Textile dyehouse laboratories match colours by mixing small doses of many stock dye solutions into beakers. By hand this is slow, and the doses vary between people. We make laboratory equipment and want an automatic dye dispenser to build about 20 times a year.

It keeps the stock solutions stirred and covered, and doses any of them into any beaker. No dye may carry over into the next. It also takes away spent bottles, empties and washes them, and makes up fresh solution by weight. One operator loads bottles and beakers, works at a built-in desk, and must see the process.

The room is wet and dye gets spilled. The laboratory provides single-phase mains, compressed air at 6 bar, a G1/2 water supply and floor drains. Electrical equipment follows EN 60204-1.

| Need | Target or limit |
|---|---|
| Stock bottles, all stirred | 144 |
| Bottle (given) | 1 litre, GL45 neck, 101 mm diameter, 225 mm high |
| Beakers in one load | at least 20, of 250 ml, 70 mm diameter |
| Largest dose in one go | at least 50 ml |
| Smallest dose step | 0.01 ml or finer |
| Bottle handling | 2 kg |
| Sideways travel, farthest bottle to farthest beaker | 4 s or less |
| Length x depth, with all handles | 3400 x 1850 mm |
| Height | 2250 mm |
| Mass, all bottles full | 1200 kg |
| Mains | 230 V, 16 A, 3.6 kW |
| Gaps round closed guards | 10 mm or less |
| Any guard lifted off by hand | 10 kg or less |
| Room temperature | 15 to 35 °C |
| Build cost | about €60,000 |

---

## Fitting 144 bottles into the room

The bottles stand at 104 mm pitch, 3 mm apart, in 12 columns and 12 rows. Eighteen columns of eight would add 6 x 104 = 624 mm and break the length limit. Nine columns of sixteen would add 416 mm and break the depth limit. So close a pitch works only if bottles are gripped by the neck, because a finger round the body needs room beside every bottle.

The bottles fill the left bay. Washers, solution maker and beakers stand to its right, and the desk is at the end. The base under the bottle bay is set back 260 mm for the operator's feet.

## Main choices

| Question | Chosen | Rejected, and why |
|---|---|---|
| Dosing | one pipette, rinsed between dyes | 144 valves and lines: too much to buy and keep clean |
| Carrying the arm | T-shaped bridge on one carriage under a central aisle | portal on two side tracks: stiffer, but needs a second drive or a cross shaft |
| Stirring | four motors, each with a belt round 36 magnet rotors | 144 small motors: cost and wiring |
| Frame | bolted slot profile | welded steel: jigs and painting for 20 a year |

Cost decides the first three. The T pays for it with a 220 mm aisle instead of 104 mm, and with some sag.

## A beam with two free ends

With the head fully to the rear, its middle is 664 mm from the aisle's centre. Head, gripper and a 2 kg bottle weigh about 25 kg, so the moment is 25 x 9.81 x 0.664 = 163 N m. The X rails are 170 mm apart with two blocks each. That gives 163 / 0.17 / 2 = 479 N a block, plus about 155 N of weight, which is light work for size 20 blocks, rated near 18 kN.

The beam is a 30 x 110 mm aluminium bar on edge. From the yoke's end to the head is 514 mm, so it bends 245 x 514³ / (3 x 69,000 x 3.33 million) = 0.05 mm. Most of the sag comes from the track and joints. I estimate under 2 mm in all, still to be measured.

## Force at each axis

The bridge and all it carries weigh about 63 kg. I accelerate X and Y at 2 m/s².

| Axis | Travel, speed | Needs | Drive gives |
|---|---|---|---|
| X | 2100 mm, 800 mm/s | 63 x 2 = 126 N plus friction | 2.4 N m x 10 / 0.030 m = 800 N, 720 N after losses |
| Y | 1324 mm, 800 mm/s | 25 x 2 = 50 N plus friction | 1.27 x 5 / 0.024 = 265 N, 240 N after losses |
| Z | 300 mm, 400 mm/s | about 5 kg: 49 N | 1.27 x 2π / 0.010 = 798 N, 700 N after losses |
| Gripper lift | 250 mm | about 3.5 kg: 34 N | 173 mm² x 0.6 MPa = 104 N |

The Z ball screw can run back under load, so its motor has a spring brake. X and Y stop on their drives' dynamic brakes.

The gripper closes by spring, and its pads sit under the bead of the bottle's neck. Loss of air therefore doesn't open it. A suction cup between the fingers lifts the caps.

## Measuring 55 ml in the height available

A 16 mm bore and 275 mm stroke give 201 x 275 = 55.3 ml. A full step of the motor on a 5 mm lead moves 0.025 mm, or 0.005 ml.

A screw in line with the solid rod would need another 275 mm of height. With the arm raised, the top of the piston's motor is already at 1991 mm, and 1991 + 275 = 2266 mm is over the limit even without a roof. The screw therefore lies beside the rod, joined to it by a crosshead on a rail.

The needle's bore is 1.2 mm. Drawing at 30 mm/s takes about 0.4 bar of suction. At the full 60 mm/s the loss would exceed one atmosphere, so full speed is for dosing only.

The barrel is 21 mm across in a 30 mm neck, which leaves 4.5 mm all round. A travelling cup rinses the needle and catches drips. Between dyes the barrel dips into an overflowing wash well.

## Stirring through the deck

The deck is 304 stainless steel, which resists dye and lets the magnets' field through. Mild steel would shunt it. From magnet to stir bar is 11 mm. The pulleys give 40 / 60, so 285 rpm at the motor stirs at 190 rpm.

## Washing and making up

Two cradles turn a bottle mouth down over a jet that gives water, then warm air. Even with 2 kg hanging at the bottle's foot, 120 mm from the shaft, the bottle asks 2.4 N m and the cradle itself under 1 N m more; the gear motor gives 6 N m. Fresh solution is made up on a scale under three water nozzles; the operator weighs in the dye powder at the desk.

## Keeping hands out and the process visible

Above the deck, all four sides are glazed in acrylic, but for one steel panel behind the desk. The larger front guard, 1280 x 1076 x 5 mm, weighs 8.3 kg with its fittings; in glass the pane alone would be 17 kg. Both front guards hang on four hooks each and lift off without tools. The beaker door at the rear is hinged. Each of the three has a safety switch, in series with the stop button.

## Pieces, materials, processes

At 20 a year nothing justifies a mould.

| Family | Material | Process and what it asks |
|---|---|---|
| Posts, rails, struts | 6063-T6 slot profile | sawn, drilled; square cuts where possible |
| Bridge and head plates | 6061-T6 | milled from plate; beam sawn from bar |
| Decks, tubs, trays, desk | 304 | laser-cut, folded, some welded |
| Lower panels, doors | DC01, powder coated | laser-cut; doors folded |
| Panes | acrylic | laser-cut; one window bent hot |
| Pegs, caps, cap posts, cradle rings | acetal | turned |
| Piston | PTFE | turned |
| Pins, piston rod | 303 | turned |

Motors, gears, rails, racks, screws, cylinders, scales, valves, glass and controls are bought.

## Lines to a moving head

Three energy chains serve X, Y and Z. A small board on the carriage gathers the head's valves and most of its sensors into one 16-core cable. The water heater and the air heaters never run together, which keeps the mains current near 13 A.

## Assembly and service

1. Bolt up the frames on eight feet; fit track and carriage.
2. Hang in the stirrer banks, fit plant and electrical plate, then lay the decks.
3. Fit washers, solution maker and beaker table, and set in the bottles.
4. Build the head on a bench, run its rollers into the beam's guide, and set both on the pedestal; lay the head's chains.
5. Fit partition and desk.
6. Close doors, panels and roof; hang the front guards last and test the stop circuit.

Two screws free the glass barrel downward. The electrical plate is behind the two end doors.

## Check against the brief

| Target | Verdict |
|---|---|
| 144 stirred bottles | met in layout; stirring to be tested |
| 20 beakers | met: 24 |
| 50 ml; 0.01 ml step | 50 ml met: 55.3 ml. The motor steps 0.005 ml, but a drop clinging to the needle holds more than 0.01 ml: the tip must touch off in the beaker, and the dose be tested |
| No carry-over | to be tested |
| 2 kg | lift met by calculation: 34 of 104 N; hold under the bead, 1.5 mm a side, to be tested |
| Travel in 4 s | met by calculation: 1.94 / 0.8 + 0.4 = 2.8 s, plus 0.4 s for the first 40 mm, which lie in the slow zone by the stop, at 0.1 m/s |
| Length, depth, height | met: 3007 x 1654 x 2044 mm over buttons, handles and screws |
| 1200 kg | met by estimate: 870 + 144 of solution + 25 of water = 1039 kg; to be weighed |
| 230 V, 16 A, 3.6 kW | met: 24 V supply, fan and screen 1.8, drives 4.5, water heater 6.5: about 13 A, or 3.0 kW |
| Guard gaps | met: 7 mm at most, under the eave |
| Guard weight | met: 8.3 kg |
| 15 to 35 °C | met for the end pane: it grows 1.4 mm more than its frame and has 7 mm. The partition pane needs 1.45 of the 1.5 mm in its screw holes, before damp, so they must become slots. Cabinet heat to be worked out; Y rack to be changed as below, then tested |
| EN 60204-1 | not shown: the electrical plate stands open near the water plant, behind doors with 5 mm gaps. It needs an enclosure rated for the wet room, and the desk a stop button; then to be tested |
| €60,000 | not costed, and a priced parts list must precede release; served by the shared pipette, single X drive, belt banks and bolted profile |

There are 145 caps for 145 bottles, the parked one included; with 141, four would stand open, though the brief wants the stock covered. While a bottle is washed and refilled, its cap waits on one of two acetal posts behind the wash well. Each cradle has its own post, and takes no other bottle until that cap is back in its neck. The gripper's lift stops only at its two ends, so a post holds the cap as high as a bottle does: its top is at 1100 mm, and on the bare deck it would lie over 200 mm below the suction cup. The post's bore is 36 mm against the neck's 30 mm, so the part of a cap that enters a neck never touches the post. The model shows one bottle open for the pipette, with its cap on a post. That post's cradle stays empty meanwhile, so only one bottle at a time can be washed while the machine doses.

What this costs, and what stays open:

- A carried bottle passes about 16 mm over the caps, and the rinse cup only 4 mm over them, both before sag. The cup must therefore travel raised on its 18 mm lift.
- At the rearmost row the gripper works 2 mm short of the Y bumper.
- The jaws must be shut to pass the front posts; they still need a switch that reports it.
- The rear rows are out of arm's reach from the front. The operator sets a bottle on a parking place and the machine files it.
- One broken belt stops 36 stirrers, unnoticed until each bank gets a rotation sensor.
- The acetal Y rack fills the 1390 mm between its end blocks. Over 20 K it wants to grow about 2.4 mm more than the beam, and nothing shows that its screws can hold it. It must become steel, or get slotted holes and end gaps.

design.py (build123d, millimetres) builds the pieces and their assembly, and ends with product, the parts list, where each made piece names the folder of its shop programs. Its other words: bodies: what moves as one, the first standing still; joins: how the copies of a body hold; joints: a tree, each at 0 in the pose drawn; stops: copies that meet at the end of a range; couples: gears, screws, belts and cables; cables: drawn only; order: each copy with the way it comes from, and how far; show: about six seconds of the product at work; beside: lies by the product; slings: cloth or cord fast to two bodies; bends: pressed aside as the other moves; yearly: how many are made in a year; spec: the ratings, loads, sizes and flows of such a product; drives: what moves each axis; tools: tool points with their payload. Part 1 of 7:

FILE: design.py
import functools
import math
from collections import namedtuple
from contextlib import contextmanager

from build123d import *


X, Y, Z = Vector(1, 0, 0), Vector(0, 1, 0), Vector(0, 0, 1)
CUT = Mode.SUBTRACT
SIDES = (-1, 1)  # front, rear

# ---- Cabinet
LENGTH, DEPTH, HEIGHT = 3000, 1580, 2040
MID = DEPTH / 2  # the aisle between the two blocks of bottles
CELL, WIDE = 40, 80  # slot-8 profile system: one cell, two cells
SLOT, LIP, SLOT_DEPTH, PORT = 8.2, 3.5, 12.5, 6.8  # the port is the core size of M8
FRAME_Z, DECK_Z, DECK_T, ROOF_T = 60, 870, 3, 2
SILL_TOP, RAIL_TOP, EAVE_TOP = FRAME_Z + WIDE, DECK_Z - DECK_T, HEIGHT - ROOF_T
RAIL_LOW, EAVE_LOW = RAIL_TOP - WIDE, EAVE_TOP - WIDE
SPLIT_X, PARTITION_X = 1370, 2540  # left face of the middle posts; middle of the partition
STATION_X, END_X = SPLIT_X + WIDE, LENGTH - WIDE
JOINT_X = STATION_X - CELL / 2  # where the decks and the roof sheets meet
SETBACK = 260  # of the base under the bottle bay
WALL_Y, BASE_Y, INNER_Y = MID - CELL / 2, MID - SETBACK - CELL / 2, 135  # middles of the long rails, from the aisle
SPAN, BASE_SPAN = DEPTH - 2 * CELL, DEPTH - 2 * SETBACK - 2 * CELL
DESK_Z, DESK_T = 965, 2
LOW_BAR_Z, MID_BAR_Z, HIGH_BAR_Z, DESK_BAR_Z = 1185, 1375, 1830, DESK_Z - DESK_T - CELL / 2
SHORT_POST_Y = (890, 1140)
STRUT_Z, STRUT_RUN = 1440, END_X - PARTITION_X - CELL / 2  # axis of the 45 degree struts at the inner post
STRUT_HOLES = 60
PANEL_T, PANEL_IN, PANEL_GAP, PANEL_EDGE = 1.5, 3, 1, 13  # thickness, recess, gap all round, screws from the frame
PANEL_H, PANEL_MID = RAIL_LOW - SILL_TOP, (RAIL_LOW + SILL_TOP) / 2
PANE_T, PANE_BITE, GASKET_T, GASKET_W = 5, SLOT_DEPTH - 0.2, 3.2, 17  # the strip is 4 thick, and drawn as the slot squeezes it
FREE_BITE = SLOT_DEPTH - 3.5  # of a pane's edges that carry no weight: the acrylic grows with warmth and damp, and only its soft strip reaches deeper
WINDOW_T, WINDOW_LAP = 4, 16  # the lap: past the slot that holds it
WINDOW_GAP = 3  # beside the posts, so that no finger passes between the window and a strut
WINDOW_X = PARTITION_X + CELL / 2 + PANE_T
HANGER_X, HANGER_L, HANGER_T, HANGER_LEGS, HANGER_BEVEL = ((286, 1164), (1660, 2280)), 135, 3, (25, 30), 8  # stock angle
GUARD_X, GUARD_GAP = ((WIDE, SPLIT_X), (STATION_X, PARTITION_X - CELL / 2)), 5
BREAKER_AT, BREAKER_SIZE = (2790, 613), 216
VENT_AT, VENT_SIZE, VENT_CUT = (2790, 307), 250, 223
CUT_OUT_PLAY = 1  # of the breaker box and the fan in the panel, under their flanges
STOP_X, NAME_PLATE_X = 151, 267
PIPE_PORTS, PIPE_PORT = [(2420, MID + s * 510) for s in SIDES], (115, 195)  # in the roof, for the powder unit and the ejectors
DOOR_T, DOOR_FOLD, DOOR_EAR, DOOR_GAP = 2, 13, 33, 5
CATCH_OFF, PIVOT_SCREWS = 75, (32, 52)  # from the lock; from the pin
DOOR_W, DOOR_H = SPAN / 2 - DOOR_GAP - 2, PANEL_H - 2 * DOOR_GAP
PIVOT, PIVOT_T, LOCK_DROP = (12, 14), 3, 32  # the pin behind the door's face and in from its edge; its plate; the lock under the rail
GUARD_STAY_Z, PANE_HOLE = 1000, 6.5  # the acrylic slides on its screws as it warms
PANE_SCREW_Y, PANE_SCREW_Z = (250, 540, 830), (1000, 1240)  # of the partition pane, on the low bar and on the inner posts
FOOT_PLATE_T = 12
TIMBER, BATTEN = (90, 90, FRAME_Z - 2), (30, 160, FRAME_Z - 2)  # loose packing; the levelling feet have lifted the frame off it
TIMBER_AT, BATTEN_AT = [(62, 1055), (95, 305), (2390, 35), (1215, DEPTH - 305), (2390, DEPTH - 35)], (1215, 278)
HINGE_PIN, HINGE_Z, HINGE_H, HINGE_T = (GUARD_GAP, 27), (1050, 1780), 60, 4  # the beaker door's pin, from its post's face and slot
GUARD_OUT, HANDLE_IN, HANDLE_Z, HANDLE_SPAN, STRIKER_T = 14, 32, 1400, 96, 2  # a guard's inner face, from the slot; a handle, from its post
LIFTING_Z = 1450  # handles and switches of the front guards, over the open fingers' way
HANGER_HOLE = (48, 18)  # in the leg, from its middle and from the frame
HOOK_NECK, HOOK_HEAD, HOOK_THREAD = (8, 6), (12, 2.5), (5, 10)  # a keyhole stud: diameters and lengths
KEYHOLE_D, KEYHOLE_W, GUARD_LIFT = 13.5, 9.5, 6  # a front guard is lifted so far to come off its hooks
LEAD_PORTS = [(WIDE + 15, 58), (SPLIT_X + 31, 58), (PARTITION_X - 70, DEPTH - 58)]  # in the decks, for the guard switches

# ---- Bottles and stirrers
PITCH, COLUMNS, ROWS, FIRST_X, AISLE = 104, 12, 6, 205, 220
OUTER_Y = AISLE / 2 + (ROWS - 1) * PITCH  # the outermost row, from the aisle
BOTTLE_D, BOTTLE_H, BOTTLE_WALL, BOTTLE_FLOOR, SHOULDER_Z, NECK_Z, NECK_D, NECK_BORE = 101, 225, 3, 5, 145, 188, 42, 30
THREAD_D, CAP_D, CAP_T = 45, 38, 5
BAR_D, BAR_L = 8, 28
PEG_D, SMALL_PEG_D, PEG_H = 42, 14, 34
ROTOR_STUD, ROTOR_JOURNAL = 6, 12  # an idler's thread, and its pin
SMALL_PEG_OFF = 28  # from the row, between two bottles
DECK_SLOT, DECK_SLOT_X, DECK_EDGE = 100, 110, 4
BANK, BANK_T = 6, 6  # places along a side of one stirrer bank, and its plate
BANK_Z = RAIL_LOW + CELL  # underside of the bank plates
BANK_MOTOR, STIRRER_MOTOR_L = (215, -60), 157  # from the bank's first rotor
MOTOR_LEAD_X, MOTOR_LEAD_Z = (500, 1124), 715
BELT_D, BELT_Z, ROTOR_GROOVE, PULLEY_GROOVE = 4, 11, 56, 36  # round belt, over the plate
ROTOR_FOOT, ROTOR_TOP, MAGNET = 6, 21, (30, 15, 10)  # over the plate
DYES = {"Dark red dye": ("#5a2019", 80, [(0, 0)]), "Orange dye": ("#96501a", 110, [(1, 0)]), "Yellow dye": ("#8f7d18", 100, [(2, 0), (3, 0), (4, 0)]),
        "Crimson dye": ("#6e1f2e", 95, [(5, 0), (0, 8)]), "Red dye": ("#8c2424", 85, [(6, 0), (7, 0)]), "Green dye": ("#15261f", 95, [(8, 0), (11, 0)]),
        "Teal dye": ("#17504a", 100, [(9, 0), (10, 0)]), "Blue dye": ("#35456e", 115, [(0, 3), (0, 7), (0, 9), (0, 10)])}  # colour, level, (column, row)
OPEN_BOTTLES = [(0, 3)]  # for the pipette; its cap waits on a post
BANK_PILLARS = [(PITCH * i, PITCH * k) for i in (0.5, 2.5, 4.5) for k in (1.65, 3.65, 5.4)]

# ---- X axis, under the aisle
X_RANGE = (-866, 1234)  # from stop to stop; the work ends 6 short of each
TRACK_Y, TRACK_TOP, TRACK_FROM, TRACK_TO = 65, 735, CELL, PARTITION_X - CELL / 2
Guide = namedtuple("Guide", "rail_w rail_h block_w block_l height holes_l holes_w")
HG20 = Guide(20, 17.5, 44, 77, 30, 36, 32)  # profile rail
MG15, MG12 = Guide(15, 10, 32, 42, 16, 20, 25), Guide(12, 8, 27, 34, 13, 15, 20)  # miniature rails
X_RAIL_Y, X_RAIL_FROM, X_RAIL_L, X_BLOCKS = TRACK_Y + CELL / 2, 90, 2420, (1060, 1230)
X_RACK_FROM, X_RACK_L, X_PINION_D, X_MOTOR_X, X_RATIO = 120, 2200, 60, 1030, 10
TROLLEY_X, TROLLEY_W, TROLLEY_T = (975, 1280), 220, 15
TROLLEY_Z = TRACK_TOP + HG20.height
Servo = namedtuple("Servo", "flange pilot circle shaft reach")
SERVO60, SERVO80 = Servo(60, 50, 70, 14, 30), Servo(80, 70, 90, 19, 35)  # standard servo flanges
Gear = namedtuple("Gear", "d pilot circle shaft reach length key key_top")
GEAR60, GEAR80 = Gear(60, 40, 52, 14, 62, 80, 5, 9), Gear(80, 60, 70, 20, 42, 145, 6, 12.5)  # keys to DIN 6885
PINION_HUB = 28
X_MOTOR_L, Y_MOTOR_L, Z_MOTOR_L = 161, 110, 145
HOOD_D, HOOD_L, HOOD_T, HOOD_POST = 108, 150, 2, 155
LUG, X_STOP_H, BUMPER_D, BUMPER_L, BUMPER_Z = (50, 20, 21), 26, 15, 8, 13
LUG_REACH, X_LUG_X, Y_LUG_X = LUG[0] / 2 + BUMPER_L, 1075, 1170
SWITCH = (-10, 30)  # a proximity switch's two ends, from its screw

# ---- Bridge and Y axis
Y_RANGE = (-212, 1112)
BEAM_X, BEAM_T, BEAM_Z, BEAM_H, BEAM_L = 1150, 35, 1135, 110, 1490  # a flat bar, with the roller guide on its near face
BEAM_BACK, BEAM_TOP, BEAM_FROM, BEAM_MID = BEAM_X + BEAM_T, BEAM_Z + BEAM_H, MID - BEAM_L / 2, BEAM_Z + BEAM_H / 2
WEB_T, LEDGE, TRACK_D, TRACK_GAUGE, TRACK_OUT = 5, (13, 12), 10, 84, 7  # the guide: its web, a ledge's reach and height, and the hardened shaft in each ledge
BAR_X = BEAM_X + (WEB_T + BEAM_T) / 2  # the middle of the bar
GUIDE_SCREWS = [(MID + 228 * (k - 2.5), BEAM_MID + s * 19) for k in range(6) for s in SIDES]
ROLLER_D, ROLLER_GROOVE, ROLLER_W, ROLLER_STUD, ROLLER_Y = 35, 31.3, 12, 8, (280, 400)
ROLLER_UP = (TRACK_GAUGE - TRACK_D - ROLLER_GROOVE) / 2  # from the middle of the guide
PEDESTAL_X, PEDESTAL_W, PEDESTAL_T, PEDESTAL_Z, YOKE_T, YOKE_ARM = (1146, 1280), 80, 12, TROLLEY_Z + TROLLEY_T, 25, 300
PEDESTAL_H = BEAM_Z - YOKE_T - PEDESTAL_Z
END_BLOCK, END_BLOCK_X = (52, 50, 41), 1164
Y_PINION_D, Y_MOTOR_AT, Y_RATIO, Y_RACK = 48, (1205, 338), 5, (8, 10, 20)  # the rack: back and pitch line from its screws, height
HEAD_Y = (262, 422)  # front and rear edges of the carriage
SADDLE_Z, SADDLE_T, SADDLE_X = 1295, 12, (1070, 1236)
SADDLE_TOP = SADDLE_Z + SADDLE_T
APRON_X, APRON_T, APRON_Z = 1126, 10, 1150

# ---- Z axis
Z_RANGE, Z_LEAD = (-270, 30), 10
TOOL_Y, SCREW_X = 368, 1143  # the plane of pipette and ball screw
COLUMN_X, COLUMN_W, COLUMN_BAY, COLUMN_TOP = (-25, 30), 104, 54, 1755  # about the screw
COLUMN_PORTS = [(14, s * 39) for s in SIDES]
Z_RAIL_Y = 35
Z_BLOCKS = (SADDLE_TOP - Z_RANGE[0] + MG15.block_l / 2, COLUMN_TOP - Z_RANGE[1] - MG15.block_l / 2)
Z_BEARING_T, LANTERN_H, Z_NUT_Z, Z_NUT_T, Z_SWITCH_Z = 20, 65, 1645, 12, 1534
SLIDE_T, SLIDE_W, SLIDE_TOP = 10, 57, 1885
SLIDE_BACK = SCREW_X + COLUMN_X[0] - MG15.height
SLIDE_X = SLIDE_BACK - SLIDE_T

# ---- Pipette and piston drive
PIPETTE_X, NEEDLE_Z, BARREL_Z, BARREL_TOP, BARREL_D, BORE, STROKE = 1065, 1155, 1200, 1505, 21, 16, 275  # 55 ml
BARREL_FLANGE, BARREL_FLANGE_T, HOLDER_Z, HOLDER_T, KEEPER_T = 30, 5, 1477, 32, 4
CUSHION_T, CUSHION_GAP = 2, 1.6  # the rubber washer on the barrel, free and squeezed
PISTON_Z, PISTON_L, PISTON_RINGS, PISTON_LEAD, LEAD_X, PISTON_RAIL_L = 1208, 20, (5, 13), 5, 1030, 314
CROSSHEAD_Z, CROSSHEAD_T, CROSSHEAD_H = HOLDER_Z + HOLDER_T, 12, 41
THRUST_Z, THRUST_T, STEPPER_PLATE_T = CROSSHEAD_Z + CROSSHEAD_H + STROKE, 10, 8
STEPPER, STEPPER_L, STEPPER_PILOT, STEPPER_HOLES = 57, 76, 38.1, 47.14  # NEMA 23
COVER_X, COVER_Z, COVER_T, COVER_BEVEL = 985, 1485, 1.5, 24

# ---- Gripper
GRIP_AT, GRIP_STROKE, JAW_STROKE = (957, 310), 250, 13
BELLOWS_SQUEEZE = 3  # of the suction cup on a cap, with the gripper down
LIFT_AT, GUIDE_AT, GUIDE_D, GUIDE_TOP = (967, 322), (951, 295), 12, 1855
ARM_Z, ARM_T, POST_AT, POST = 1480, 16, (1085, 291), (24, 30)
STEADY_X, STEADY_TOP, STEADY_W = 1014, 1584, 22
LIFT_COVER_X, LIFT_COVER_Y, LIFT_COVER_Z = (948, 1017), (GUIDE_AT[1] + STEADY_W / 2, 335, 368), (1518, SLIDE_TOP)  # y: its front, and where its two sides end
CARRIER_Z, CARRIER_T, GRIPPER_H, GRIPPER_W = 1460, 10, 32, 76
JAW_PIVOT, JAW_FACE, JAW_SPLAY, JAW_GRIP = (22, -22), (8, -20), 30, 11  # from the gripper's top; from the pivot; degrees when open, and from there to a bottle's neck
FINGER_W, FINGER_T, FINGER_LEGS, FINGER_BEND, PAD_UP, PAD_Z, PAD_T = 40, 4, (54, 41, 30), 57, 9, 1317, 7

# ---- Drip tray, rinse cup and wash well
CUP_STROKE, CUP_LIFT, CUP_SHELF_Z, CUP_SHELF_T, CUP_H, CUP_PAD_D = 60, 18, 1138, 3, 8, 36
CUP_STEM, CUP_DROP, CUP_BORE, CUP_PORTS = 20, 34, 8, (-13, -27)  # it takes the whole needle; water comes in at the upper port and is pumped off at the lower
DRIP_X, DRIP_Y, DRIP_EAR = (1020, 1120), (268, 350), 36
CUP_LIFT_AT, CUP_SLIDE_AT, LIFT_PAD_T = (1112, 402, 1201), (1112, 330, 1159), 6  # the faces that the rods leave
SENSOR_AT, SENSOR_TILT = (1071, 402, 1178), 30
WELL_AT, WELL_TUBE, WELL_JACKET, WELL_FEED = (1742, 540), (30, 1.5, 160), (70, 2, 175), (12, 2, 40)  # diameter, wall, length
WELL_OFF, WELL_DRAIN, WELL_FLOOR = 14, 32, (108, 80, 2)  # the jacket's middle and the drain, in front of the tube

# ---- Energy chains
CHAIN_W, CHAIN_H, CHAIN_LINK, CHAIN_WALL = 40, 30, 40, 1.5
SHELF_Z, SHELF_T, SHELF_TO, SHELF_FOLD = 1562, 3, 1340, 50
GUTTER_Z, GUTTER_Y, GUTTER_LAP = 1238, (700, 1530), 36
Y_CHAIN_R, GUTTER_STEP_X = 125, 1238  # this bend clears the rear posts at the end of the stroke; the gutter steps up to it behind the pinion
Z_CHAIN_X, Z_CHAIN_Y, Z_CHAIN_ARCH, Z_CHAIN_FROM, Z_CHAIN_END = (SLIDE_X, 1330), 286, 1850, 1625, 1800
Y_CHAIN_Z = (SHELF_Z - SHELF_T - 2 * Y_CHAIN_R - CHAIN_H, SHELF_Z - SHELF_T)
Y_CHAIN_X, Y_CHAIN_LOOP, Y_CHAIN_FROM, Y_CHAIN_END = 1264, 838, GUTTER_Y[0], 268
CHAIN_WINDOW = (280, 308)  # where the cables leave the Y chain through the shelf
X_CHAIN_Z, X_CHAIN_LOOP, X_CHAIN_FROM, X_CHAIN_END, TROUGH_X = (440, 640), 670, 1360, 1140, (CELL, SPLIT_X + CELL)
BOX_X, BOX_Y = (1190, 1336), (322, 402)
HEAD_BOX = (BOX_Y[1] - BOX_Y[0], BOX_X[1] - BOX_X[0], 105, 1, 14)  # length, width, height, sheet, feet
HEAD_PORTS = ((0, 50), (50, 30))  # across the box's front and up it
BOARD, BOARD_AT, BOARD_HOLES = (66, 70), (Y_CHAIN_X, 362), (58, 62)

# ---- Stations
WASHER_X, WASHER_Y, WASHER_TILT = (1592, 1893), 165, 78
SHAFT_OFF, WASHER_Z = 28, 990  # a cradle's shaft, from the middle of its stands; it lies so low that the cradle turns under the beam
TUB_X, TUB_Y, TUB_Z, TUB_T = (-139, 159), (56, 274), (790, 920), 1.5  # x from the middle of the stands
STAND_W, STAND_T, STAND_Z, STAND_BEVEL = 104, 40, (880, 1092), 26
RING_D, RING_SPAN, CHEEK_W, CHEEK_T = 130, (88, 128), 30, 9  # the ring's faces, from the shaft
STRAP_OUT, STRAP_T, REST_Z, CLAMP_Z, CLAMP_STROKE, CLAMP_NOSE = 65, 2, -28, -66, 10, 3.5  # from the bottle's axis and the shaft
DRYER_W, DRYER_Y, DRYER_H, DRYER_PORT = 132, (280, 610), 175, (-28, -130)
DRYER_BOX = (DRYER_W, DRYER_Y[1] - DRYER_Y[0], DRYER_H, 1, 14)
PARK_AT, WEIGH_AT = (2185, MID - OUTER_Y), (2185, 494)
CAP_POST_AT, CAP_POST_BORE = [(1712, 620), (1772, 620)], 36  # a cap waits here while its bottle is washed; the bore is wider than a neck's
WEIGH_HOOD_X, WEIGH_HOOD_Y, WEIGH_HOOD_H = (2106, 2504), (275, 730), 140
WEIGH_WINDOW = ((2125, 2365), (434, 600))
SCALE, TERMINAL = (230, 190, 70), (108, 107, 30)
VALVE_BOX, VALVE_BOX_AT, NOZZLE_D = (120, 100, 74), (WEIGH_AT[0], WEIGH_AT[1] + 184), 5
NOZZLE_STROKE, NOZZLE_CASE_L = 80, 110  # drawn back, the nozzles leave room for the open fingers
NOZZLE_SLIDE_Y = VALVE_BOX_AT[1] + VALVE_BOX[1] / 2 - NOZZLE_CASE_L  # the face that the rods leave; the case ends with the box, clear of the motor hood
NOZZLE_ARM_Y, NOZZLE_RISE = NOZZLE_SLIDE_Y - 10, 24  # the arm's root, and its rise, which carries the tips over a bottle's rim
NOZZLE_REACH = NOZZLE_ARM_Y - NOZZLE_STROKE - WEIGH_AT[1]
VALVE_PORT, HOOD_PORT_X, DECK_PORT_Y = (WEIGH_AT[0], VALVE_BOX_AT[1] - 20), 2420, 570  # where hoses and cables pass the hood and the deck
DRAIN_AT, DRAIN_D = (90, 0), 25  # in a tub, from the middle of the stands
TABLE_X, TABLE_Y, TABLE_H = (1560, 2290), (900, 1500), 45
TRAY, BEAKER_D, BEAKER_H, BEAKER_PITCH = (290, 180, 60), 70, 95, 85
HANDLE_LEGS, HANDLE_H, HANDLE_R = (270, 100), 115, 20
LEG_HOLE, LEG_SLOT = 6.3, 8.5  # a hole locates a tray handle's front leg; a slot along the span takes the rear one
TRAYS = [(x, y) for x in (1760, 2100) for y in (1040, 1340)]
SCREEN_AT, DESK_SCALE_AT = (2680, 385), (2760, 1200)
WEDGE_Y, WEDGE_W, WEDGE = (920, 1340), 140, [(300, 0), (300, 48), (52, 115), (10, 185)]  # two wedge stands on the desk
DESK_PORT, DESK_PORT_Y = PARTITION_X + 60, (SCREEN_AT[1] + 170, DESK_SCALE_AT[1])
BUTTON_Y = (1270, 1360, 1450)
SWITCHBOARD, SWITCHBOARD_Z = (980, 590, 2), 175
DIN_V, WALL_V = 170, -130  # the two rows, from the board's middle
DIN_ROW = {"Terminal row": 250, "Controller": 30, "Power supply": -110, "Safety relay": -175, "Contactor": -235, "Heater relay": -300, "Cradle drive": -365}
DIN_SIZES = {"Terminal row": (260, 50, 48), "Controller": (170, 100, 75), "Power supply": (82, 125, 125), "Safety relay": (45, 100, 115),
             "Contactor": (45, 78, 86), "Heater relay": (54, 110, 105), "Cradle drive": (45, 100, 115)}
WALL_ROW = (("Servo drive", -420), ("Servo drive", -340), ("Servo drive", -260), ("Stepper drive", -170), ("Inverter", 170), ("Computer", 360))
WALL_UNITS = {"Servo drive": 170, "Stepper drive": 118, "Inverter": 140, "Computer": 220}  # their heights
LOOM_Y, LOOM_D, LOOM_Z = (540, MID, 1040), (60, 45, 60), 520  # where cables pass the switchboard
PLANT_Y, HEATER_X, PUMP_X, STATION_VALVES_AT = (960, 1310), 1750, 1490, (1985, 1005)

METRIC = {3: (0.5, 3.4), 4: (0.7, 4.5), 5: (0.8, 5.5), 6: (1, 6.6), 8: (1.25, 9)}  # pitch, clearance hole
HEADS = {"ISO4762": {3: 5.5, 4: 7, 5: 8.5, 6: 10, 8: 13}, "ISO7380": {3: 5.7, 4: 7.6, 5: 9.5, 6: 10.5, 8: 14}, "ISO10642": {5: 11.2}}
NUTS = {3: (5.5, 2.4), 4: (7, 3.2), 5: (8, 4.7), 6: (10, 5.2), 12: (18, 10.8)}  # ISO 4032: across flats, height
BEARINGS = {"625": (5, 16, 5), "626": (6, 19, 6), "6000": (10, 26, 8), "6001": (12, 28, 8)}
PRESS, SNUG = 0.03, 0.01  # of a bush in its hole; of a ball bearing in its housing
MESH_GAP = 0.4  # a bought rack and its pinion mesh at the pitch line; they are drawn toothless, this far apart
LEAD_IN = 0.5


# ======================================================================== Features

def at(x, y, z, up=Z, across=None):
    """A place whose own z points along `up` and whose own x along `across`."""
    return Plane((x, y, z), across or (Y if abs(up.X) > 0.99 else X), up).location


def grid(along_x, along_y):
    return [(i * along_x / 2, k * along_y / 2) for i in SIDES for k in SIDES]


def square_on(circle):
    return grid(circle / math.sqrt(2), circle / math.sqrt(2))


def spread(first, last, count):
    return [first + (last - first) * k / (count - 1) for k in range(count)]


def rect(x0, x1, y0, y1, mode=Mode.ADD, r=0):
    with Locations(((x0 + x1) / 2, (y0 + y1) / 2)):
        RectangleRounded(abs(x1 - x0), abs(y1 - y0), r, mode=mode) if r else Rectangle(abs(x1 - x0), abs(y1 - y0), mode=mode)


def circles(d, *centres, mode=CUT):
    with Locations(*centres):
        Circle(d / 2, mode=mode)


def block(x0, x1, y0, y1, z0, z1, mode=Mode.ADD):
    with Locations(((x0 + x1) / 2, (y0 + y1) / 2, (z0 + z1) / 2)):
        Box(abs(x1 - x0), abs(y1 - y0), abs(z1 - z0), mode=mode)


def boss(d, z0, z1, *centres, mode=Mode.ADD, on=Plane.XY):
    with Locations(*[on.location * Pos(x, y, (z0 + z1) / 2) for x, y in centres or [(0, 0)]]):
        Cylinder(d / 2, abs(z1 - z0), mode=mode)


def bore(d, z0, z1, *centres, on=Plane.XY):
    boss(d, z0, z1, *centres, mode=CUT, on=on)


def seat(d, floor, mouth, *centres):
    """A bore for a bearing, pilot or pin, with a lead-in at its mouth."""
    bore(d, floor, mouth, *centres)
    inward = Z if floor > mouth else -Z
    add([Solid.make_cone(d / 2 + LEAD_IN, d / 2, LEAD_IN, Plane((x, y, mouth), z_dir=inward)) for x, y in centres or [(0, 0)]], mode=CUT)


def outline(*corners):
    return Face(Wire.make_polygon([Vector(c) for c in corners]))


def turned(*profile):
    """A piece revolved about z from (diameter, z) corners."""
    with BuildPart() as part:
        with BuildSketch(Plane.XZ):
            Polygon(*[(d / 2, z) for d, z in profile], align=None)
        revolve(axis=Axis.Z)
    return part.part


def band(wheels, offset, closed):
    """The edges of a line that wraps wheels (x, y, radius; negative to pass on the other side), `offset` further out."""
    runs = []
    for (x0, y0, r0), (x1, y1, r1) in zip(wheels, wheels[1:] + wheels[:closed]):
        step = Vector(x1 - x0, y1 - y0)
        way = step.normalized().rotate(Axis.Z, -math.degrees(math.asin((r1 - r0) / step.length)))
        out = Vector(way.Y, -way.X)
        runs.append((Vector(x0, y0) + out * (r0 + offset), Vector(x1, y1) + out * (r1 + offset), way))
    arcs = [Edge.make_tangent_arc(a[1], a[2], b[0]) for a, b in zip(runs, runs[1:] + runs[:closed])]
    return [Edge.make_line(a, b) for a, b, _ in runs] + arcs, runs[0][0], runs[-1][1]


def fold(corners, t, width, on=Plane.XZ, start=0, radius=None):
    """Folded sheet: one face runs through the corners, the metal lies to its left, and it is `width` wide from `start` along the plane's normal."""
    points, wheels = [Vector(c) for c in corners], []
    for a, b, c in zip(points, points[1:], points[2:]):
        u, v = (b - a).normalized(), (c - b).normalized()
        r = (radius or t) + t if u.cross(v).Z > 0 else -(radius or t)
        centre = b + (Vector(-u.Y, u.X) + Vector(-v.Y, v.X)) * (r / (1 + u.dot(v)))
        wheels.append((centre.X, centre.Y, r))
    wheels = [(*corners[0], 0), *wheels, (*corners[-1], 0)]
    (near, a0, a1), (far, b0, b1) = band(wheels, 0, False), band(wheels, -t, False)
    section = Face(Wire(near + far + [Edge.make_line(a0, b0), Edge.make_line(a1, b1)]))
    extrude(on.offset(start) * section, width, dir=on.z_dir)


def fixing_holes(part, piece):
    """Cuts the clearance holes, counterbores, countersinks and tapped holes of the screws that hold this piece."""
    tools = []
    for kind, d, point, way, depth in HOLES.get(piece, {}).values():
        on = Plane(point, z_dir=way)
        if kind == "sink":
            tools.append(Solid.make_cone(d / 2, 0.5, d / 2 - 0.5, on))
        elif kind == "tap":
            pitch, far = METRIC[d][0], depth + 4 * METRIC[d][0] + 0.3 * d + 1
            if part.part.is_inside(point + way * far + on.x_dir * (d / 2 - 0.1)):
                tools += [Solid.make_cylinder(d / 2, depth + 2 * pitch, on), Solid.make_cylinder(core_size(d) / 2, depth + 4 * pitch, on)]
            else:
                tools.append(Solid.make_cylinder(d / 2, far, on))
        else:
            tools.append(Solid.make_cylinder(d / 2, depth, on))
    if tools:
        add(tools, mode=CUT)


def core_size(d):
    return PORT if d == 8 else d - METRIC[d][0]


# ======================================================================== Frame

@functools.cache
def slot_section(across, deep, smooth):
    """A slot-8 section of across x deep cells; `smooth` closes the slots of its -y face."""
    half = CELL / 2
    cells = [((i - (across - 1) / 2) * CELL, (k - (deep - 1) / 2) * CELL) for i in range(across) for k in range(deep)]
    with BuildSketch() as section:
        RectangleRounded(across * CELL, deep * CELL, 2)
        circles(PORT, *cells)
        for x, y in cells:
            for angle, (dx, dy) in zip((0, 90, 180, 270), ((1, 0), (0, 1), (-1, 0), (0, -1))):
                outer = (x + dx * CELL, y + dy * CELL) not in cells
                roof, floor = half - LIP * outer, half - SLOT_DEPTH
                with Locations(Location((x, y), angle)):
                    Polygon((floor, -5.5), (floor + 4.5, -10), (roof, -10), (roof, 10), (floor + 4.5, 10), (floor, 5.5), align=None, mode=CUT)
                    rect(12.5, 17.5, 12.5, 17.5, CUT)
                    if outer and not (smooth and angle == 270):
                        rect(roof - 1, half + 1, -SLOT / 2, SLOT / 2, CUT)
    return section.sketch.face()


SMOOTH80, OPEN80, SMOOTH40, OPEN40, TRACK80 = (2, 1, True), (2, 1, False), (1, 1, True), (1, 1, False), (2, 2, False)


def profile(piece, section, length):
    with BuildPart() as part:
        extrude(slot_section(*section), length, dir=Z)
        fixing_holes(part, piece)
    return part.part


def make_long_post():
    return profile("Long post", SMOOTH80, EAVE_TOP - FRAME_Z)


def make_corner_post():
    return profile("Corner post", SMOOTH80, EAVE_TOP - RAIL_LOW)


def make_base_post():
    return profile("Base post", SMOOTH80, RAIL_LOW - FRAME_Z)


def make_station_rail():
    return profile("Station rail", SMOOTH80, END_X - STATION_X)


def make_bay_rail():
    return profile("Bay rail", SMOOTH80, SPLIT_X - WIDE)


def make_end_rail():
    return profile("End rail", SMOOTH80, SPAN)


def make_cross_rail():
    return profile("Cross rail", OPEN80, SPAN)


def make_bay_end_rail():
    return profile("Bay end rail", OPEN80, SPAN)


def make_base_rail():
    return profile("Base rail", OPEN80, BASE_SPAN)


def make_outer_bearer():
    return profile("Outer bearer", OPEN80, SPLIT_X + CELL - WIDE)


def make_inner_bearer():
    return profile("Inner bearer", OPEN80, SPLIT_X)


def make_deck_bearer():
    return profile("Deck bearer", OPEN80, WALL_Y - INNER_Y)


def make_station_bearer():
    return profile("Station bearer", OPEN40, TRACK_TO - STATION_X)


def make_track_beam():
    return profile("Track beam", TRACK80, TRACK_TO - TRACK_FROM)


def make_track_post():
    return profile("Track post", OPEN80, TRACK_TOP - WIDE - SILL_TOP)


def make_partition_post():
    return profile("Partition post", OPEN80, PANEL_H)


def make_bearer_post():
    return profile("Bearer post", OPEN40, BANK_Z - WIDE - SILL_TOP)


def make_inner_post():
    return profile("Inner post", SMOOTH40, EAVE_LOW - RAIL_TOP)


def make_cross_bar():
    return profile("Cross bar", OPEN40, SPAN)


def make_tie_bar():
    return profile("Tie bar", OPEN40, SPAN)


def make_short_post():
    return profile("Short post", OPEN40, LOW_BAR_Z - DESK_BAR_Z - CELL)


def strut(hand):
    length = STRUT_RUN * math.sqrt(2)
    with BuildPart() as part:
        extrude(Plane.XY.offset(-CELL) * slot_section(*SMOOTH40), length + 2 * CELL, dir=Z)
        split(bisect_by=Plane((0, 0, 0), z_dir=(hand, 0, 1)))
        split(bisect_by=Plane((0, 0, length), z_dir=(-hand, 0, -1)))
    return part.part


def make_front_strut():
    return strut(1)


def make_rear_strut():
    return strut(-1)


def make_strut_plate():
    with BuildPart() as part:
        with BuildSketch():
            SlotCenterToCenter(STRUT_HOLES, 24)
        extrude(amount=4)
        fixing_holes(part, "Strut plate")
    return part.part


def make_foot_plate():
    with BuildPart() as part:
        with BuildSketch():
            rect(-18, 76, -40, 40, r=6)
            circles(12, (52, 0))  # M12
        extrude(amount=FOOT_PLATE_T)
        fixing_holes(part, "Foot plate")
    return part.part


def timber(size):
    with BuildPart() as part:
        with BuildSketch():
            Rectangle(*size[:2])
        extrude(amount=size[2])
    return part.part


def make_timber_block():
    return timber(TIMBER)


def make_timber_batten():
    return timber(BATTEN)


def make_corner_bracket():
    with BuildPart() as part:
        with BuildSketch(Plane.XY.offset(-14)):
            Polygon((0, 0), (38, 0), (38, 5), (5, 38), (0, 38), align=None)
        extrude(amount=28)
        block(5, 40, 5, 40, -11, 11, CUT)
        fixing_holes(part, "Corner bracket")
    return part.part


def slot_nut(d):
    """Slot-8 nut; the profile's face is z = 0 and the slot runs along x."""
    with BuildPart() as part:
        block(-9, 9, -6.5, 6.5, -LIP - 5, -LIP)
        block(-9, 9, -3.9, 3.9, -LIP, -0.5)
        bore(d, -SLOT_DEPTH, 0)
    return part.part


def make_panel_block():
    """Its foot locks in a slot along x; the panel lies on its +y face."""
    face = CELL / 2 - PANEL_IN - PANEL_T
    with BuildPart() as part:
        block(-10, 10, -6.5, 6.5, -LIP - 3, -LIP)
        block(-10, 10, -SLOT / 2, SLOT / 2, -LIP, 0)
        block(-10, 10, -8, face, 0, PANEL_EDGE + 7)
        fixing_holes(part, "Panel block")
    return part.part


def make_levelling_foot():
    return turned((0, 0), (70, 0), (70, 6), (24, 16), (12, 16), (12, 90), (0, 90))


# ======================================================================== Panels, glazing and doors

def flat_panel(piece, width, height=PANEL_H):
    with BuildPart() as part:
        with BuildSketch():
            rect(-width / 2 + PANEL_GAP, width / 2 - PANEL_GAP, PANEL_GAP, height - PANEL_GAP, r=2)
        extrude(amount=PANEL_T)
        fixing_holes(part, piece)
    return part.part


def make_front_panel():
    middle = (STATION_X + END_X) / 2
    with BuildPart() as part:
        add(flat_panel("Front panel", END_X - STATION_X))
        with BuildSketch():
            for (x, z), size in ((BREAKER_AT, BREAKER_SIZE - 36), (VENT_AT, VENT_CUT)):
                with Locations((x - middle, z - SILL_TOP)):
                    Rectangle(size + CUT_OUT_PLAY, size + CUT_OUT_PLAY)
        extrude(amount=PANEL_T, mode=CUT)
    return part.part


def make_rear_panel():
    return flat_panel("Rear panel", END_X - STATION_X)


def make_bay_panel():
    with BuildPart() as part:
        add(flat_panel("Bay panel", SPLIT_X - WIDE, BANK_Z - WIDE - SILL_TOP))
        bore(22, 0, PANEL_T, *[(x - (WIDE + SPLIT_X) / 2, MOTOR_LEAD_Z - SILL_TOP) for x in MOTOR_LEAD_X])  # behind the stirrer motors, for their cables
    return part.part


def make_end_panel():
    return flat_panel("End panel", BASE_SPAN)


def make_step_panel():
    return flat_panel("Step panel", SETBACK - CELL)


def make_partition_panel():
    return flat_panel("Partition panel", DEPTH - CELL - SHORT_POST_Y[0], LOW_BAR_Z - DESK_Z + 15)


def roof(piece, length):
    with BuildPart() as part:
        with BuildSketch():
            rect(0, length, 2 - MID, MID - 2, r=3)
        extrude(amount=ROOF_T)
        fixing_holes(part, piece)
    return part.part


def make_bay_roof():
    return roof("Bay roof", JOINT_X - CELL - 3)


def make_station_roof():
    start = JOINT_X + 1
    with BuildPart() as part:
        add(roof("Station roof", LENGTH - 2 - start))
        with BuildSketch():
            with Locations(*[(x - start, y - MID) for x, y in PIPE_PORTS]):
                RectangleRounded(PIPE_PORT[0] - 24, PIPE_PORT[1] - 50, 6)
        extrude(amount=ROOF_T, mode=CUT)
    return part.part


def make_port_plate():
    with BuildPart() as part:
        with BuildSketch():
            RectangleRounded(*PIPE_PORT, 5)
        extrude(amount=ROOF_T)
        fixing_holes(part, "Port plate")
    return part.part


def end_pane_outline(bite):
    half, top = SPAN / 2 + bite, EAVE_LOW - RAIL_TOP + bite
    return outline((-half, -PANE_BITE), (half, -PANE_BITE), (half, top), (-half, top))


def side_pane_outline(bite):
    low = (CELL / 2 - PANE_BITE) * math.sqrt(2)
    x0, x1, top = -PANE_BITE, STRUT_RUN + bite, EAVE_LOW - STRUT_Z + bite
    return outline((x0, x0 + low), (x1, x1 + low), (x1, top), (x0, top))


def pane(shape):
    with BuildPart() as part:
        extrude(shape, PANE_T, dir=Z)
    return part.part


def gasket(shape):
    with BuildPart() as part:
        with BuildSketch():
            add(shape)
            offset(shape, -GASKET_W, kind=Kind.INTERSECTION, mode=CUT)
        extrude(amount=GASKET_T)
    return part.part


def make_end_pane():
    return pane(end_pane_outline(FREE_BITE))


def make_end_gasket():
    return gasket(end_pane_outline(PANE_BITE))


def make_side_pane():
    return pane(side_pane_outline(FREE_BITE))


def make_side_gasket():
    return gasket(side_pane_outline(PANE_BITE))


def guard(piece, opening):
    half = (opening[1] - opening[0]) / 2 - GUARD_GAP
    with BuildPart() as part:
        with BuildSketch():
            rect(-half, half, GUARD_GAP + DECK_T, EAVE_LOW - RAIL_TOP - 7, r=8)
        extrude(amount=PANE_T)
        fixing_holes(part, piece)
    return part.part


def make_bay_guard():
    return guard("Bay guard", GUARD_X[0])


def make_station_guard():
    """Swings out, so that the beaker trays are lifted straight off their table."""
    return guard("Station guard", GUARD_X[1])


def hook_places(opening, hangers):
    """Where a front guard hangs, as (x, z): the outer holes of its two hangers, then the lower holes of its two stays."""
    along, off = HANGER_HOLE
    return [(x + s * along, EAVE_LOW - off) for s, x in zip(SIDES, hangers)] + [(x - s * off, GUARD_STAY_Z - along) for s, x in zip(SIDES, opening)]


def lift_off_guard(piece, opening, hangers):
    """Hangs by four keyholes; they are wider than the hooks' necks and open downward, so that the acrylic grows freely."""
    hooks, play = [(x - sum(opening) / 2, z - RAIL_TOP) for x, z in hook_places(opening, hangers)], (KEYHOLE_W - HOOK_NECK[0]) / 2
    with BuildPart() as part:
        add(guard(piece, opening))
        with BuildSketch():
            with Locations(*[(x, y - (GUARD_LIFT + play) / 2) for x, y in hooks]):
                SlotCenterToCenter(GUARD_LIFT - play, KEYHOLE_W, rotation=90)
            circles(KEYHOLE_D, *[(x, y - GUARD_LIFT) for x, y in hooks], mode=Mode.ADD)
        extrude(amount=PANE_T, mode=CUT)
    return part.part


def make_front_bay_guard():
    return lift_off_guard("Front bay guard", GUARD_X[0], HANGER_X[0])


def make_front_station_guard():
    return lift_off_guard("Front station guard", GUARD_X[1], HANGER_X[1])


def make_guard_hook():
    """Its shoulder bears on the hanger at z = 0."""
    (d, length), (neck, under), (head, height) = HOOK_THREAD, HOOK_NECK, HOOK_HEAD
    top = under + height
    with BuildPart() as part:
        add(turned((0, -length), (d, -length), (d, 0), (neck, 0), (neck, under), (head, under), (head, top - LEAD_IN), (head - 2 * LEAD_IN, top), (0, top)))
        block(-head, head, -0.6, 0.6, top - 1.3, top, CUT)  # for the screwdriver
    return part.part


def make_hinge_leaf():
    """Lies on the post's side, with the pin on the origin; its lug stops the door at 90 degrees."""
    half, face = HINGE_H / 2, GUARD_OUT + PANE_T + HINGE_T - HINGE_PIN[1]
    with BuildPart() as part:
        block(-HINGE_PIN[0], HINGE_T - HINGE_PIN[0], -HINGE_PIN[1] - 14, -2, -half, half)
        block(-2, -face, 3, 22, -half, half)
        boss(12, -half, half)
        bore(12.6, -half / 2, half / 2)
        boss(6, -half, half)
        fixing_holes(part, "Hinge leaf")
    return part.part


def make_hinge_flap():
    half, back = HINGE_H / 2, GUARD_OUT + PANE_T - HINGE_PIN[1]
    with BuildPart() as part:
        block(8, 45, back, back + HINGE_T, -half, half)
        block(0, 8, back, back + HINGE_T, -half / 2, half / 2 - 0.2)
        boss(12, -half / 2, half / 2 - 0.2)
        bore(6.1, -half, half)
        fixing_holes(part, "Hinge flap")
    return part.part


def make_guard_switch():
    """Lies on a post's side, over the slot; +x looks at the guard."""
    with BuildPart() as part:
        block(-14, GUARD_OUT - STRIKER_T, -25, 25, 0, 20)
        fixing_holes(part, "Guard switch")
    return part.part


def make_guard_striker():
    with BuildPart() as part:
        with BuildSketch():
            rect(-10, 26, -HANDLE_SPAN / 2 - 12, HANDLE_SPAN / 2 + 12, r=4)
        extrude(amount=STRIKER_T)
        fixing_holes(part, "Guard striker")
    return part.part


def bow_handle(piece):
    half = HANDLE_SPAN / 2
    with BuildPart() as part:
        with BuildSketch(Plane.YZ):
            rect(-half - 8, half + 8, 0, 38)
            rect(8 - half, half - 8, 0, 28, CUT)
            fillet([v for v in vertices() if v.Y > 0], 6)
        extrude(amount=8, both=True)
        fixing_holes(part, piece)
    return part.part


def make_guard_handle():
    return bow_handle("Guard handle")


def make_lifting_handle():
    return bow_handle("Lifting handle")


def hanger_section():
    flange, leg = HANGER_LEGS[0] - GUARD_OUT, HANGER_T - GUARD_OUT
    return outline((flange, 0), (-GUARD_OUT, 0), (-GUARD_OUT, -HANGER_LEGS[1]), (leg, -HANGER_LEGS[1]), (leg, -HANGER_T), (flange, -HANGER_T))


def make_hanger():
    with BuildPart() as part:
        extrude(Plane.YZ * hanger_section(), HANGER_L / 2, both=True)
        chamfer(part.edges().filter_by(Axis.Y).group_by(Axis.Z)[0], HANGER_BEVEL)
        fixing_holes(part, "Hanger")
    return part.part


def make_partition_pane():
    """Shuts the desk off from the arm, from the desk up to the middle bar and round the partition panel."""
    step_y, step_z, top = SHORT_POST_Y[0] - 2, LOW_BAR_Z + 15 - DESK_Z, MID_BAR_Z + WINDOW_LAP - DESK_Z
    with BuildPart() as part:
        with BuildSketch():
            rect(GUARD_GAP, DEPTH - GUARD_GAP, 2 * PANEL_GAP, top)
            rect(step_y, DEPTH, 0, step_z, CUT)
            fillet(vertices(), 5)
        extrude(amount=PANE_T)
        fixing_holes(part, "Partition pane")
    return part.part


def make_slanted_window():
    """From the middle bar up over the desk and past the high bar to just under the eave; its origin is on the partition pane, over the middle bar's slot."""
    run, rise, width = LENGTH - CELL - WINDOW_T - WINDOW_X, HIGH_BAR_Z - MID_BAR_Z, SPAN - 2 * WINDOW_GAP
    with BuildPart() as part:
        fold([(run, EAVE_LOW - MID_BAR_Z - GUARD_GAP), (run, rise - 30), (0, rise - 30 - run), (0, -WINDOW_LAP)], WINDOW_T, width, start=-width / 2, radius=8)
        fixing_holes(part, "Slanted window")
    return part.part

def make_door():
    """A tray, stiffened by deep folds at top and bottom, with a hole for a pivot in each corner, so that it hangs on either side."""
    w, h, relief, ear = DOOR_W / 2, DOOR_H / 2, 2 * DOOR_T + 1, DOOR_EAR
    with BuildPart() as part:
        fold([(-w, DOOR_FOLD), (-w, 0), (w, 0), (w, DOOR_FOLD)], DOOR_T, DOOR_H - 2 * relief, start=relief - h)
        fold([(-h, ear), (-h, 0), (h, 0), (h, ear)], DOOR_T, DOOR_W - 2 * relief, Plane.YZ, relief - w)
        block(-CATCH_OFF - 30, CATCH_OFF + 30, 0, h, DOOR_FOLD, ear, CUT)  # for the lock's cam and the catch
        bore(8, -h, h, *[(s * (w - PIVOT[1]), PIVOT[0]) for s in SIDES], on=Plane.XZ)
        bore(12.5, -h, h, *[(s * (w - PIVOT[1] - v), CELL / 2) for s in SIDES for v in PIVOT_SCREWS], on=Plane.XZ)  # the pivots' screws go in through these
        bore(22.5, 0, DOOR_T, (0, h + DOOR_GAP - LOCK_DROP))
        fixing_holes(part, "Door")
    return part.part


def pivot_plate(piece, hand):
    """Lies on a profile, with its pin on the origin and its screws over the slot."""
    with BuildPart() as part:
        with BuildSketch():
            rect(PIVOT[0] - 30, 9, -9 * hand, 62 * hand, r=4)
        extrude(amount=PIVOT_T)
        boss(6, PIVOT_T, PIVOT_T + 8)
        fixing_holes(part, piece)
    return part.part


def make_left_pivot():
    return pivot_plate("Left pivot", 1)


def make_right_pivot():
    return pivot_plate("Right pivot", -1)


def make_pivot_bush():
    flange, seat = DOOR_GAP - PIVOT_T, 8 + PRESS
    return turned((6.1, 0.1), (12, 0.1), (12, flange), (seat, flange), (seat, flange + 4.5), (7, flange + 5), (6.1, flange + 5))


def make_lock_body():
    """Quarter-turn lock for a 22.5 hole; the door's face is z = 0."""
    return turned((12.1, -15), (22, -15), (22, 0), (28, 0), (26, 2.5), (16.1, 2.5), (16.1, -4), (12.1, -4))  # M22 x 1


def make_lock_spindle():
    with BuildPart() as part:
        add(turned((0, -16), (12, -16), (12, -3.95), (16, -3.95), (16, 2), (0, 2)))
        block(-4, 4, -4, 4, -19, -16)
        block(-5, 5, -1.5, 1.5, -2, 2, CUT)  # for the key
        fixing_holes(part, "Lock spindle")
    return part.part


def make_lock_cam():
    """Swings up into the slot of the rail."""
    with BuildPart() as part:
        with BuildSketch():
            rect(-9, 9, -9, LOCK_DROP + 8, r=6)
            Rectangle(8.1, 8.1, mode=CUT)
        extrude(amount=3)
    return part.part


def make_lock_ring():
    return make_button_nut()


def grommet(d, t):
    """For a hole of d in a sheet from z = 0 to t; it is pushed in from above."""
    return turned((d - 4, -2), (d - 1, -2), (d + 2, 0), (d, 0), (d, t), (d + 6, t), (d + 6, t + 2), (d - 4, t + 2))


def make_ring_terminal():
    with BuildPart() as part:
        with BuildSketch():
            Circle(5)
            rect(0, 16, -2.5, 2.5)
            circles(5.3, (0, 0))
        extrude(amount=1)
        boss(5, 9, 18, (0, 2.5), on=Plane.YZ)
    return part.part


def make_earth_stud():
    return turned((0, 0), (5, 0), (5, 11.4), (3.8, 12), (0, 12))


def make_door_catch():
    with BuildPart() as part:
        block(-10, CELL / 2 - DOOR_T, -25, 25, -32, -10)
        block(-10, 5.5, -25, 25, -10, 0)
        fixing_holes(part, "Door catch")
    return part.part


def make_name_plate():
    with BuildPart() as part:
        with BuildSketch():
            RectangleRounded(148, 72, 2)
        extrude(amount=1)
    return part.part


def make_stop_box():
    with BuildPart() as part:
        with BuildSketch():
            RectangleRounded(72, 72, 6)
        extrude(amount=-56)
        bore(22, -30, 0)
        bore(7, -3, 0, *grid(54, 54))
        fixing_holes(part, "Stop box")
    return part.part


def make_stop_button():
    return turned((0, -28), (22, -28), (22, 0), (29, 0), (29, 14), (40, 18), (40, 26), (30, 31), (0, 33))


def make_breaker_box():
    half = BREAKER_SIZE / 2
    with BuildPart() as part:
        with BuildSketch():
            RectangleRounded(BREAKER_SIZE, BREAKER_SIZE, 6)
        extrude(amount=14)
        block(18 - half, half - 18, 18 - half, half - 18, -70, 0)
        block(-half, half, 28 - half, half - 28, 4, 14, CUT)
        block(-70, 70, -55, 55, -20, 4, CUT)
        for x in spread(-54, 54, 7):  # the breakers
            block(x - 8.5, x + 8.5, -22, 22, -20, -4)
            block(x - 5, x + 5, -4, 4, -4, 2)
        fixing_holes(part, "Breaker box")
    return part.part


def make_breaker_lid():
    half = BREAKER_SIZE / 2
    with BuildPart() as part:
        block(-half, half, 28 - half, half - 28, 4, 24)
        fillet(part.faces().sort_by(Axis.Z)[-1].edges(), 8)
        block(4 - half, half - 4, 32 - half, half - 32, 4, 18, CUT)
    return part.part


def make_filter_fan():
    half = VENT_CUT / 2
    with BuildPart() as part:
        with BuildSketch():
            RectangleRounded(VENT_SIZE, VENT_SIZE, 10)
        extrude(amount=8)
        block(-half, half, -half, half, -20, 0)
        boss(170, -90, -20)
        bore(160, -90, -2)
        with BuildSketch(Plane.XY.offset(8)):
            with GridLocations(72, 11, 3, 19):  # louvres
                Rectangle(68, 6)
        extrude(amount=-12, mode=CUT)
        fixing_holes(part, "Filter fan")
    return part.part


# ======================================================================== Deck, bottles and stirrers

def peg_places():
    """Large and small pegs of the front block, as (x, y)."""
    xs, ys = [FIRST_X + PITCH * (i + 0.5) for i in range(COLUMNS)], [MID - OUTER_Y + PITCH * (k - 0.5) for k in range(ROWS)]
    last_row = MID - AISLE / 2 + SMALL_PEG_OFF
    small = [(x, last_row) for x in xs] + [(FIRST_X - SMALL_PEG_OFF, y) for y in ys[1:]]
    return [(x, y) for x in xs for y in ys], small + [(FIRST_X - 42, ys[0] + 10), (FIRST_X - 42, last_row + 14)]


def park_pegs():
    return [(PARK_AT[0] + dx, PARK_AT[1] + dy) for dx, dy in grid(PITCH, PITCH)]


def make_bay_deck():
    """The front half; turned over, it is the rear half."""
    aisle, notch, end = MID - DECK_SLOT / 2, CELL + 1, JOINT_X - 0.5
    with BuildPart() as part:
        with BuildSketch():
            Polygon((notch, notch), (WIDE + 1, notch), (WIDE + 1, DECK_EDGE), (SPLIT_X - 1, DECK_EDGE), (SPLIT_X - 1, notch), (end, notch),
                    (end, aisle), (DECK_SLOT_X, aisle), (DECK_SLOT_X, MID - 0.5), (notch, MID - 0.5), align=None)
        extrude(amount=DECK_T)
        fixing_holes(part, "Bay deck")
    return part.part


def station_deck_outline():
    aisle, notch, start, end = MID - DECK_SLOT / 2, CELL + 1, JOINT_X + 0.5, PARTITION_X + CELL / 2
    return outline((start, notch), (STATION_X + 1, notch), (STATION_X + 1, DECK_EDGE), (end - notch, DECK_EDGE), (end - notch, notch), (end, notch),
                   (end, MID - 0.5), (end - CELL, MID - 0.5), (end - CELL, aisle), (start, aisle))


def make_washer_deck():
    with BuildPart() as part:
        with BuildSketch():
            add(station_deck_outline())
            rect(WASHER_X[0] + TUB_X[0] - 0.2, WASHER_X[1] + TUB_X[1] + 0.2, TUB_Y[0] - 0.2, TUB_Y[1] + 0.2, CUT)
            circles(BOTTLE_D + 19, WEIGH_AT)
            circles(40, *[(x, DECK_PORT_Y) for x in (*WASHER_X, HOOD_PORT_X)])  # hoses and cables
            circles(WELL_JACKET[0], (WELL_AT[0], WELL_AT[1] - WELL_OFF))
        extrude(amount=DECK_T)
        fixing_holes(part, "Washer deck")
    return part.part


def make_beaker_deck():
    with BuildPart() as part:
        extrude(station_deck_outline(), DECK_T, dir=Z)
        fixing_holes(part, "Beaker deck")
    return part.part


def peg(piece, d):
    with BuildPart() as part:
        add(turned((0, 0), (d, 0), (d, PEG_H - 4), (d - 6, PEG_H), (0, PEG_H)))
        fixing_holes(part, piece)
    return part.part


def make_peg():
    return peg("Peg", PEG_D)


def make_small_peg():
    return peg("Small peg", SMALL_PEG_D)


def make_cap_post():
    """Holds a cap as high as a bottle does, by a ring of its cone that stays outside the neck; the bore catches drips."""
    top = BOTTLE_H + (CAP_POST_BORE - NECK_BORE) / 2
    with BuildPart() as part:
        add(turned((0, 0), (PEG_D, 0), (PEG_D, top), (CAP_POST_BORE, top), (CAP_POST_BORE, top - 20), (0, top - 20)))
        fixing_holes(part, "Cap post")
    return part.part


def make_bottle():
    """Litre bottle with a GL45 neck; its round shoulder is drawn as two cones, flat inside, and its thread plain"""
    inner, bead = BOTTLE_D - 2 * BOTTLE_WALL, NECK_Z + 18
    return turned((0, 0), (BOTTLE_D, 0), (BOTTLE_D, SHOULDER_Z + 2), (BOTTLE_D - 10, SHOULDER_Z + 17), (NECK_D, NECK_Z), (NECK_D, bead), (THREAD_D, bead), (THREAD_D, BOTTLE_H),
                  (NECK_BORE, BOTTLE_H), (NECK_BORE, SHOULDER_Z + 6), (inner, SHOULDER_Z + 6), (inner, BOTTLE_FLOOR), (0, BOTTLE_FLOOR))


def make_cap():
    """A flat top for the suction cup, and a 45 degree cone that centres itself in the neck."""
    rim = (CAP_D - NECK_BORE) / 2
    return turned((0, CAP_T), (CAP_D, CAP_T), (CAP_D, rim), (2 * NECK_BORE - CAP_D, -rim), (0, -rim))


def make_stir_bar():
    with BuildPart() as part:
        boss(BAR_D, -BAR_L / 2, BAR_L / 2, on=Plane.YZ)
    return part.part


def dye(name):
    with BuildPart() as part:
        boss(BOTTLE_D - 2 * BOTTLE_WALL - 2, 1, DYES[name][1])
        bore(NECK_BORE + 2, 0, DYES[name][1])  # the liquid is drawn solid, with a well for the stir bar and the pipette
    return part.part


def belt_wheels():
    """The round belt's way through one bank, as (x, y, radius); the motor's pulley is the last."""
    route = [(i, 0) for i in range(3, BANK)] + [(i, k) for i in range(BANK - 1, -1, -1) for k in (range(1, BANK) if i % 2 else range(BANK - 1, 0, -1))]
    centres = [(PITCH * i, PITCH * k) for i, k in route + [(i, 0) for i in range(3)]] + [BANK_MOTOR]
    wheels = []
    for a, b, c in zip(centres[-1:] + centres, centres, centres[1:] + centres[:1]):
        turn = (b[0] - a[0]) * (c[1] - b[1]) - (b[1] - a[1]) * (c[0] - b[0])
        radius = ((PULLEY_GROOVE if b == BANK_MOTOR else ROTOR_GROOVE) + BELT_D) / 2
        wheels.append((*b, math.copysign(radius, turn or -wheels[-1][2])))
    return wheels
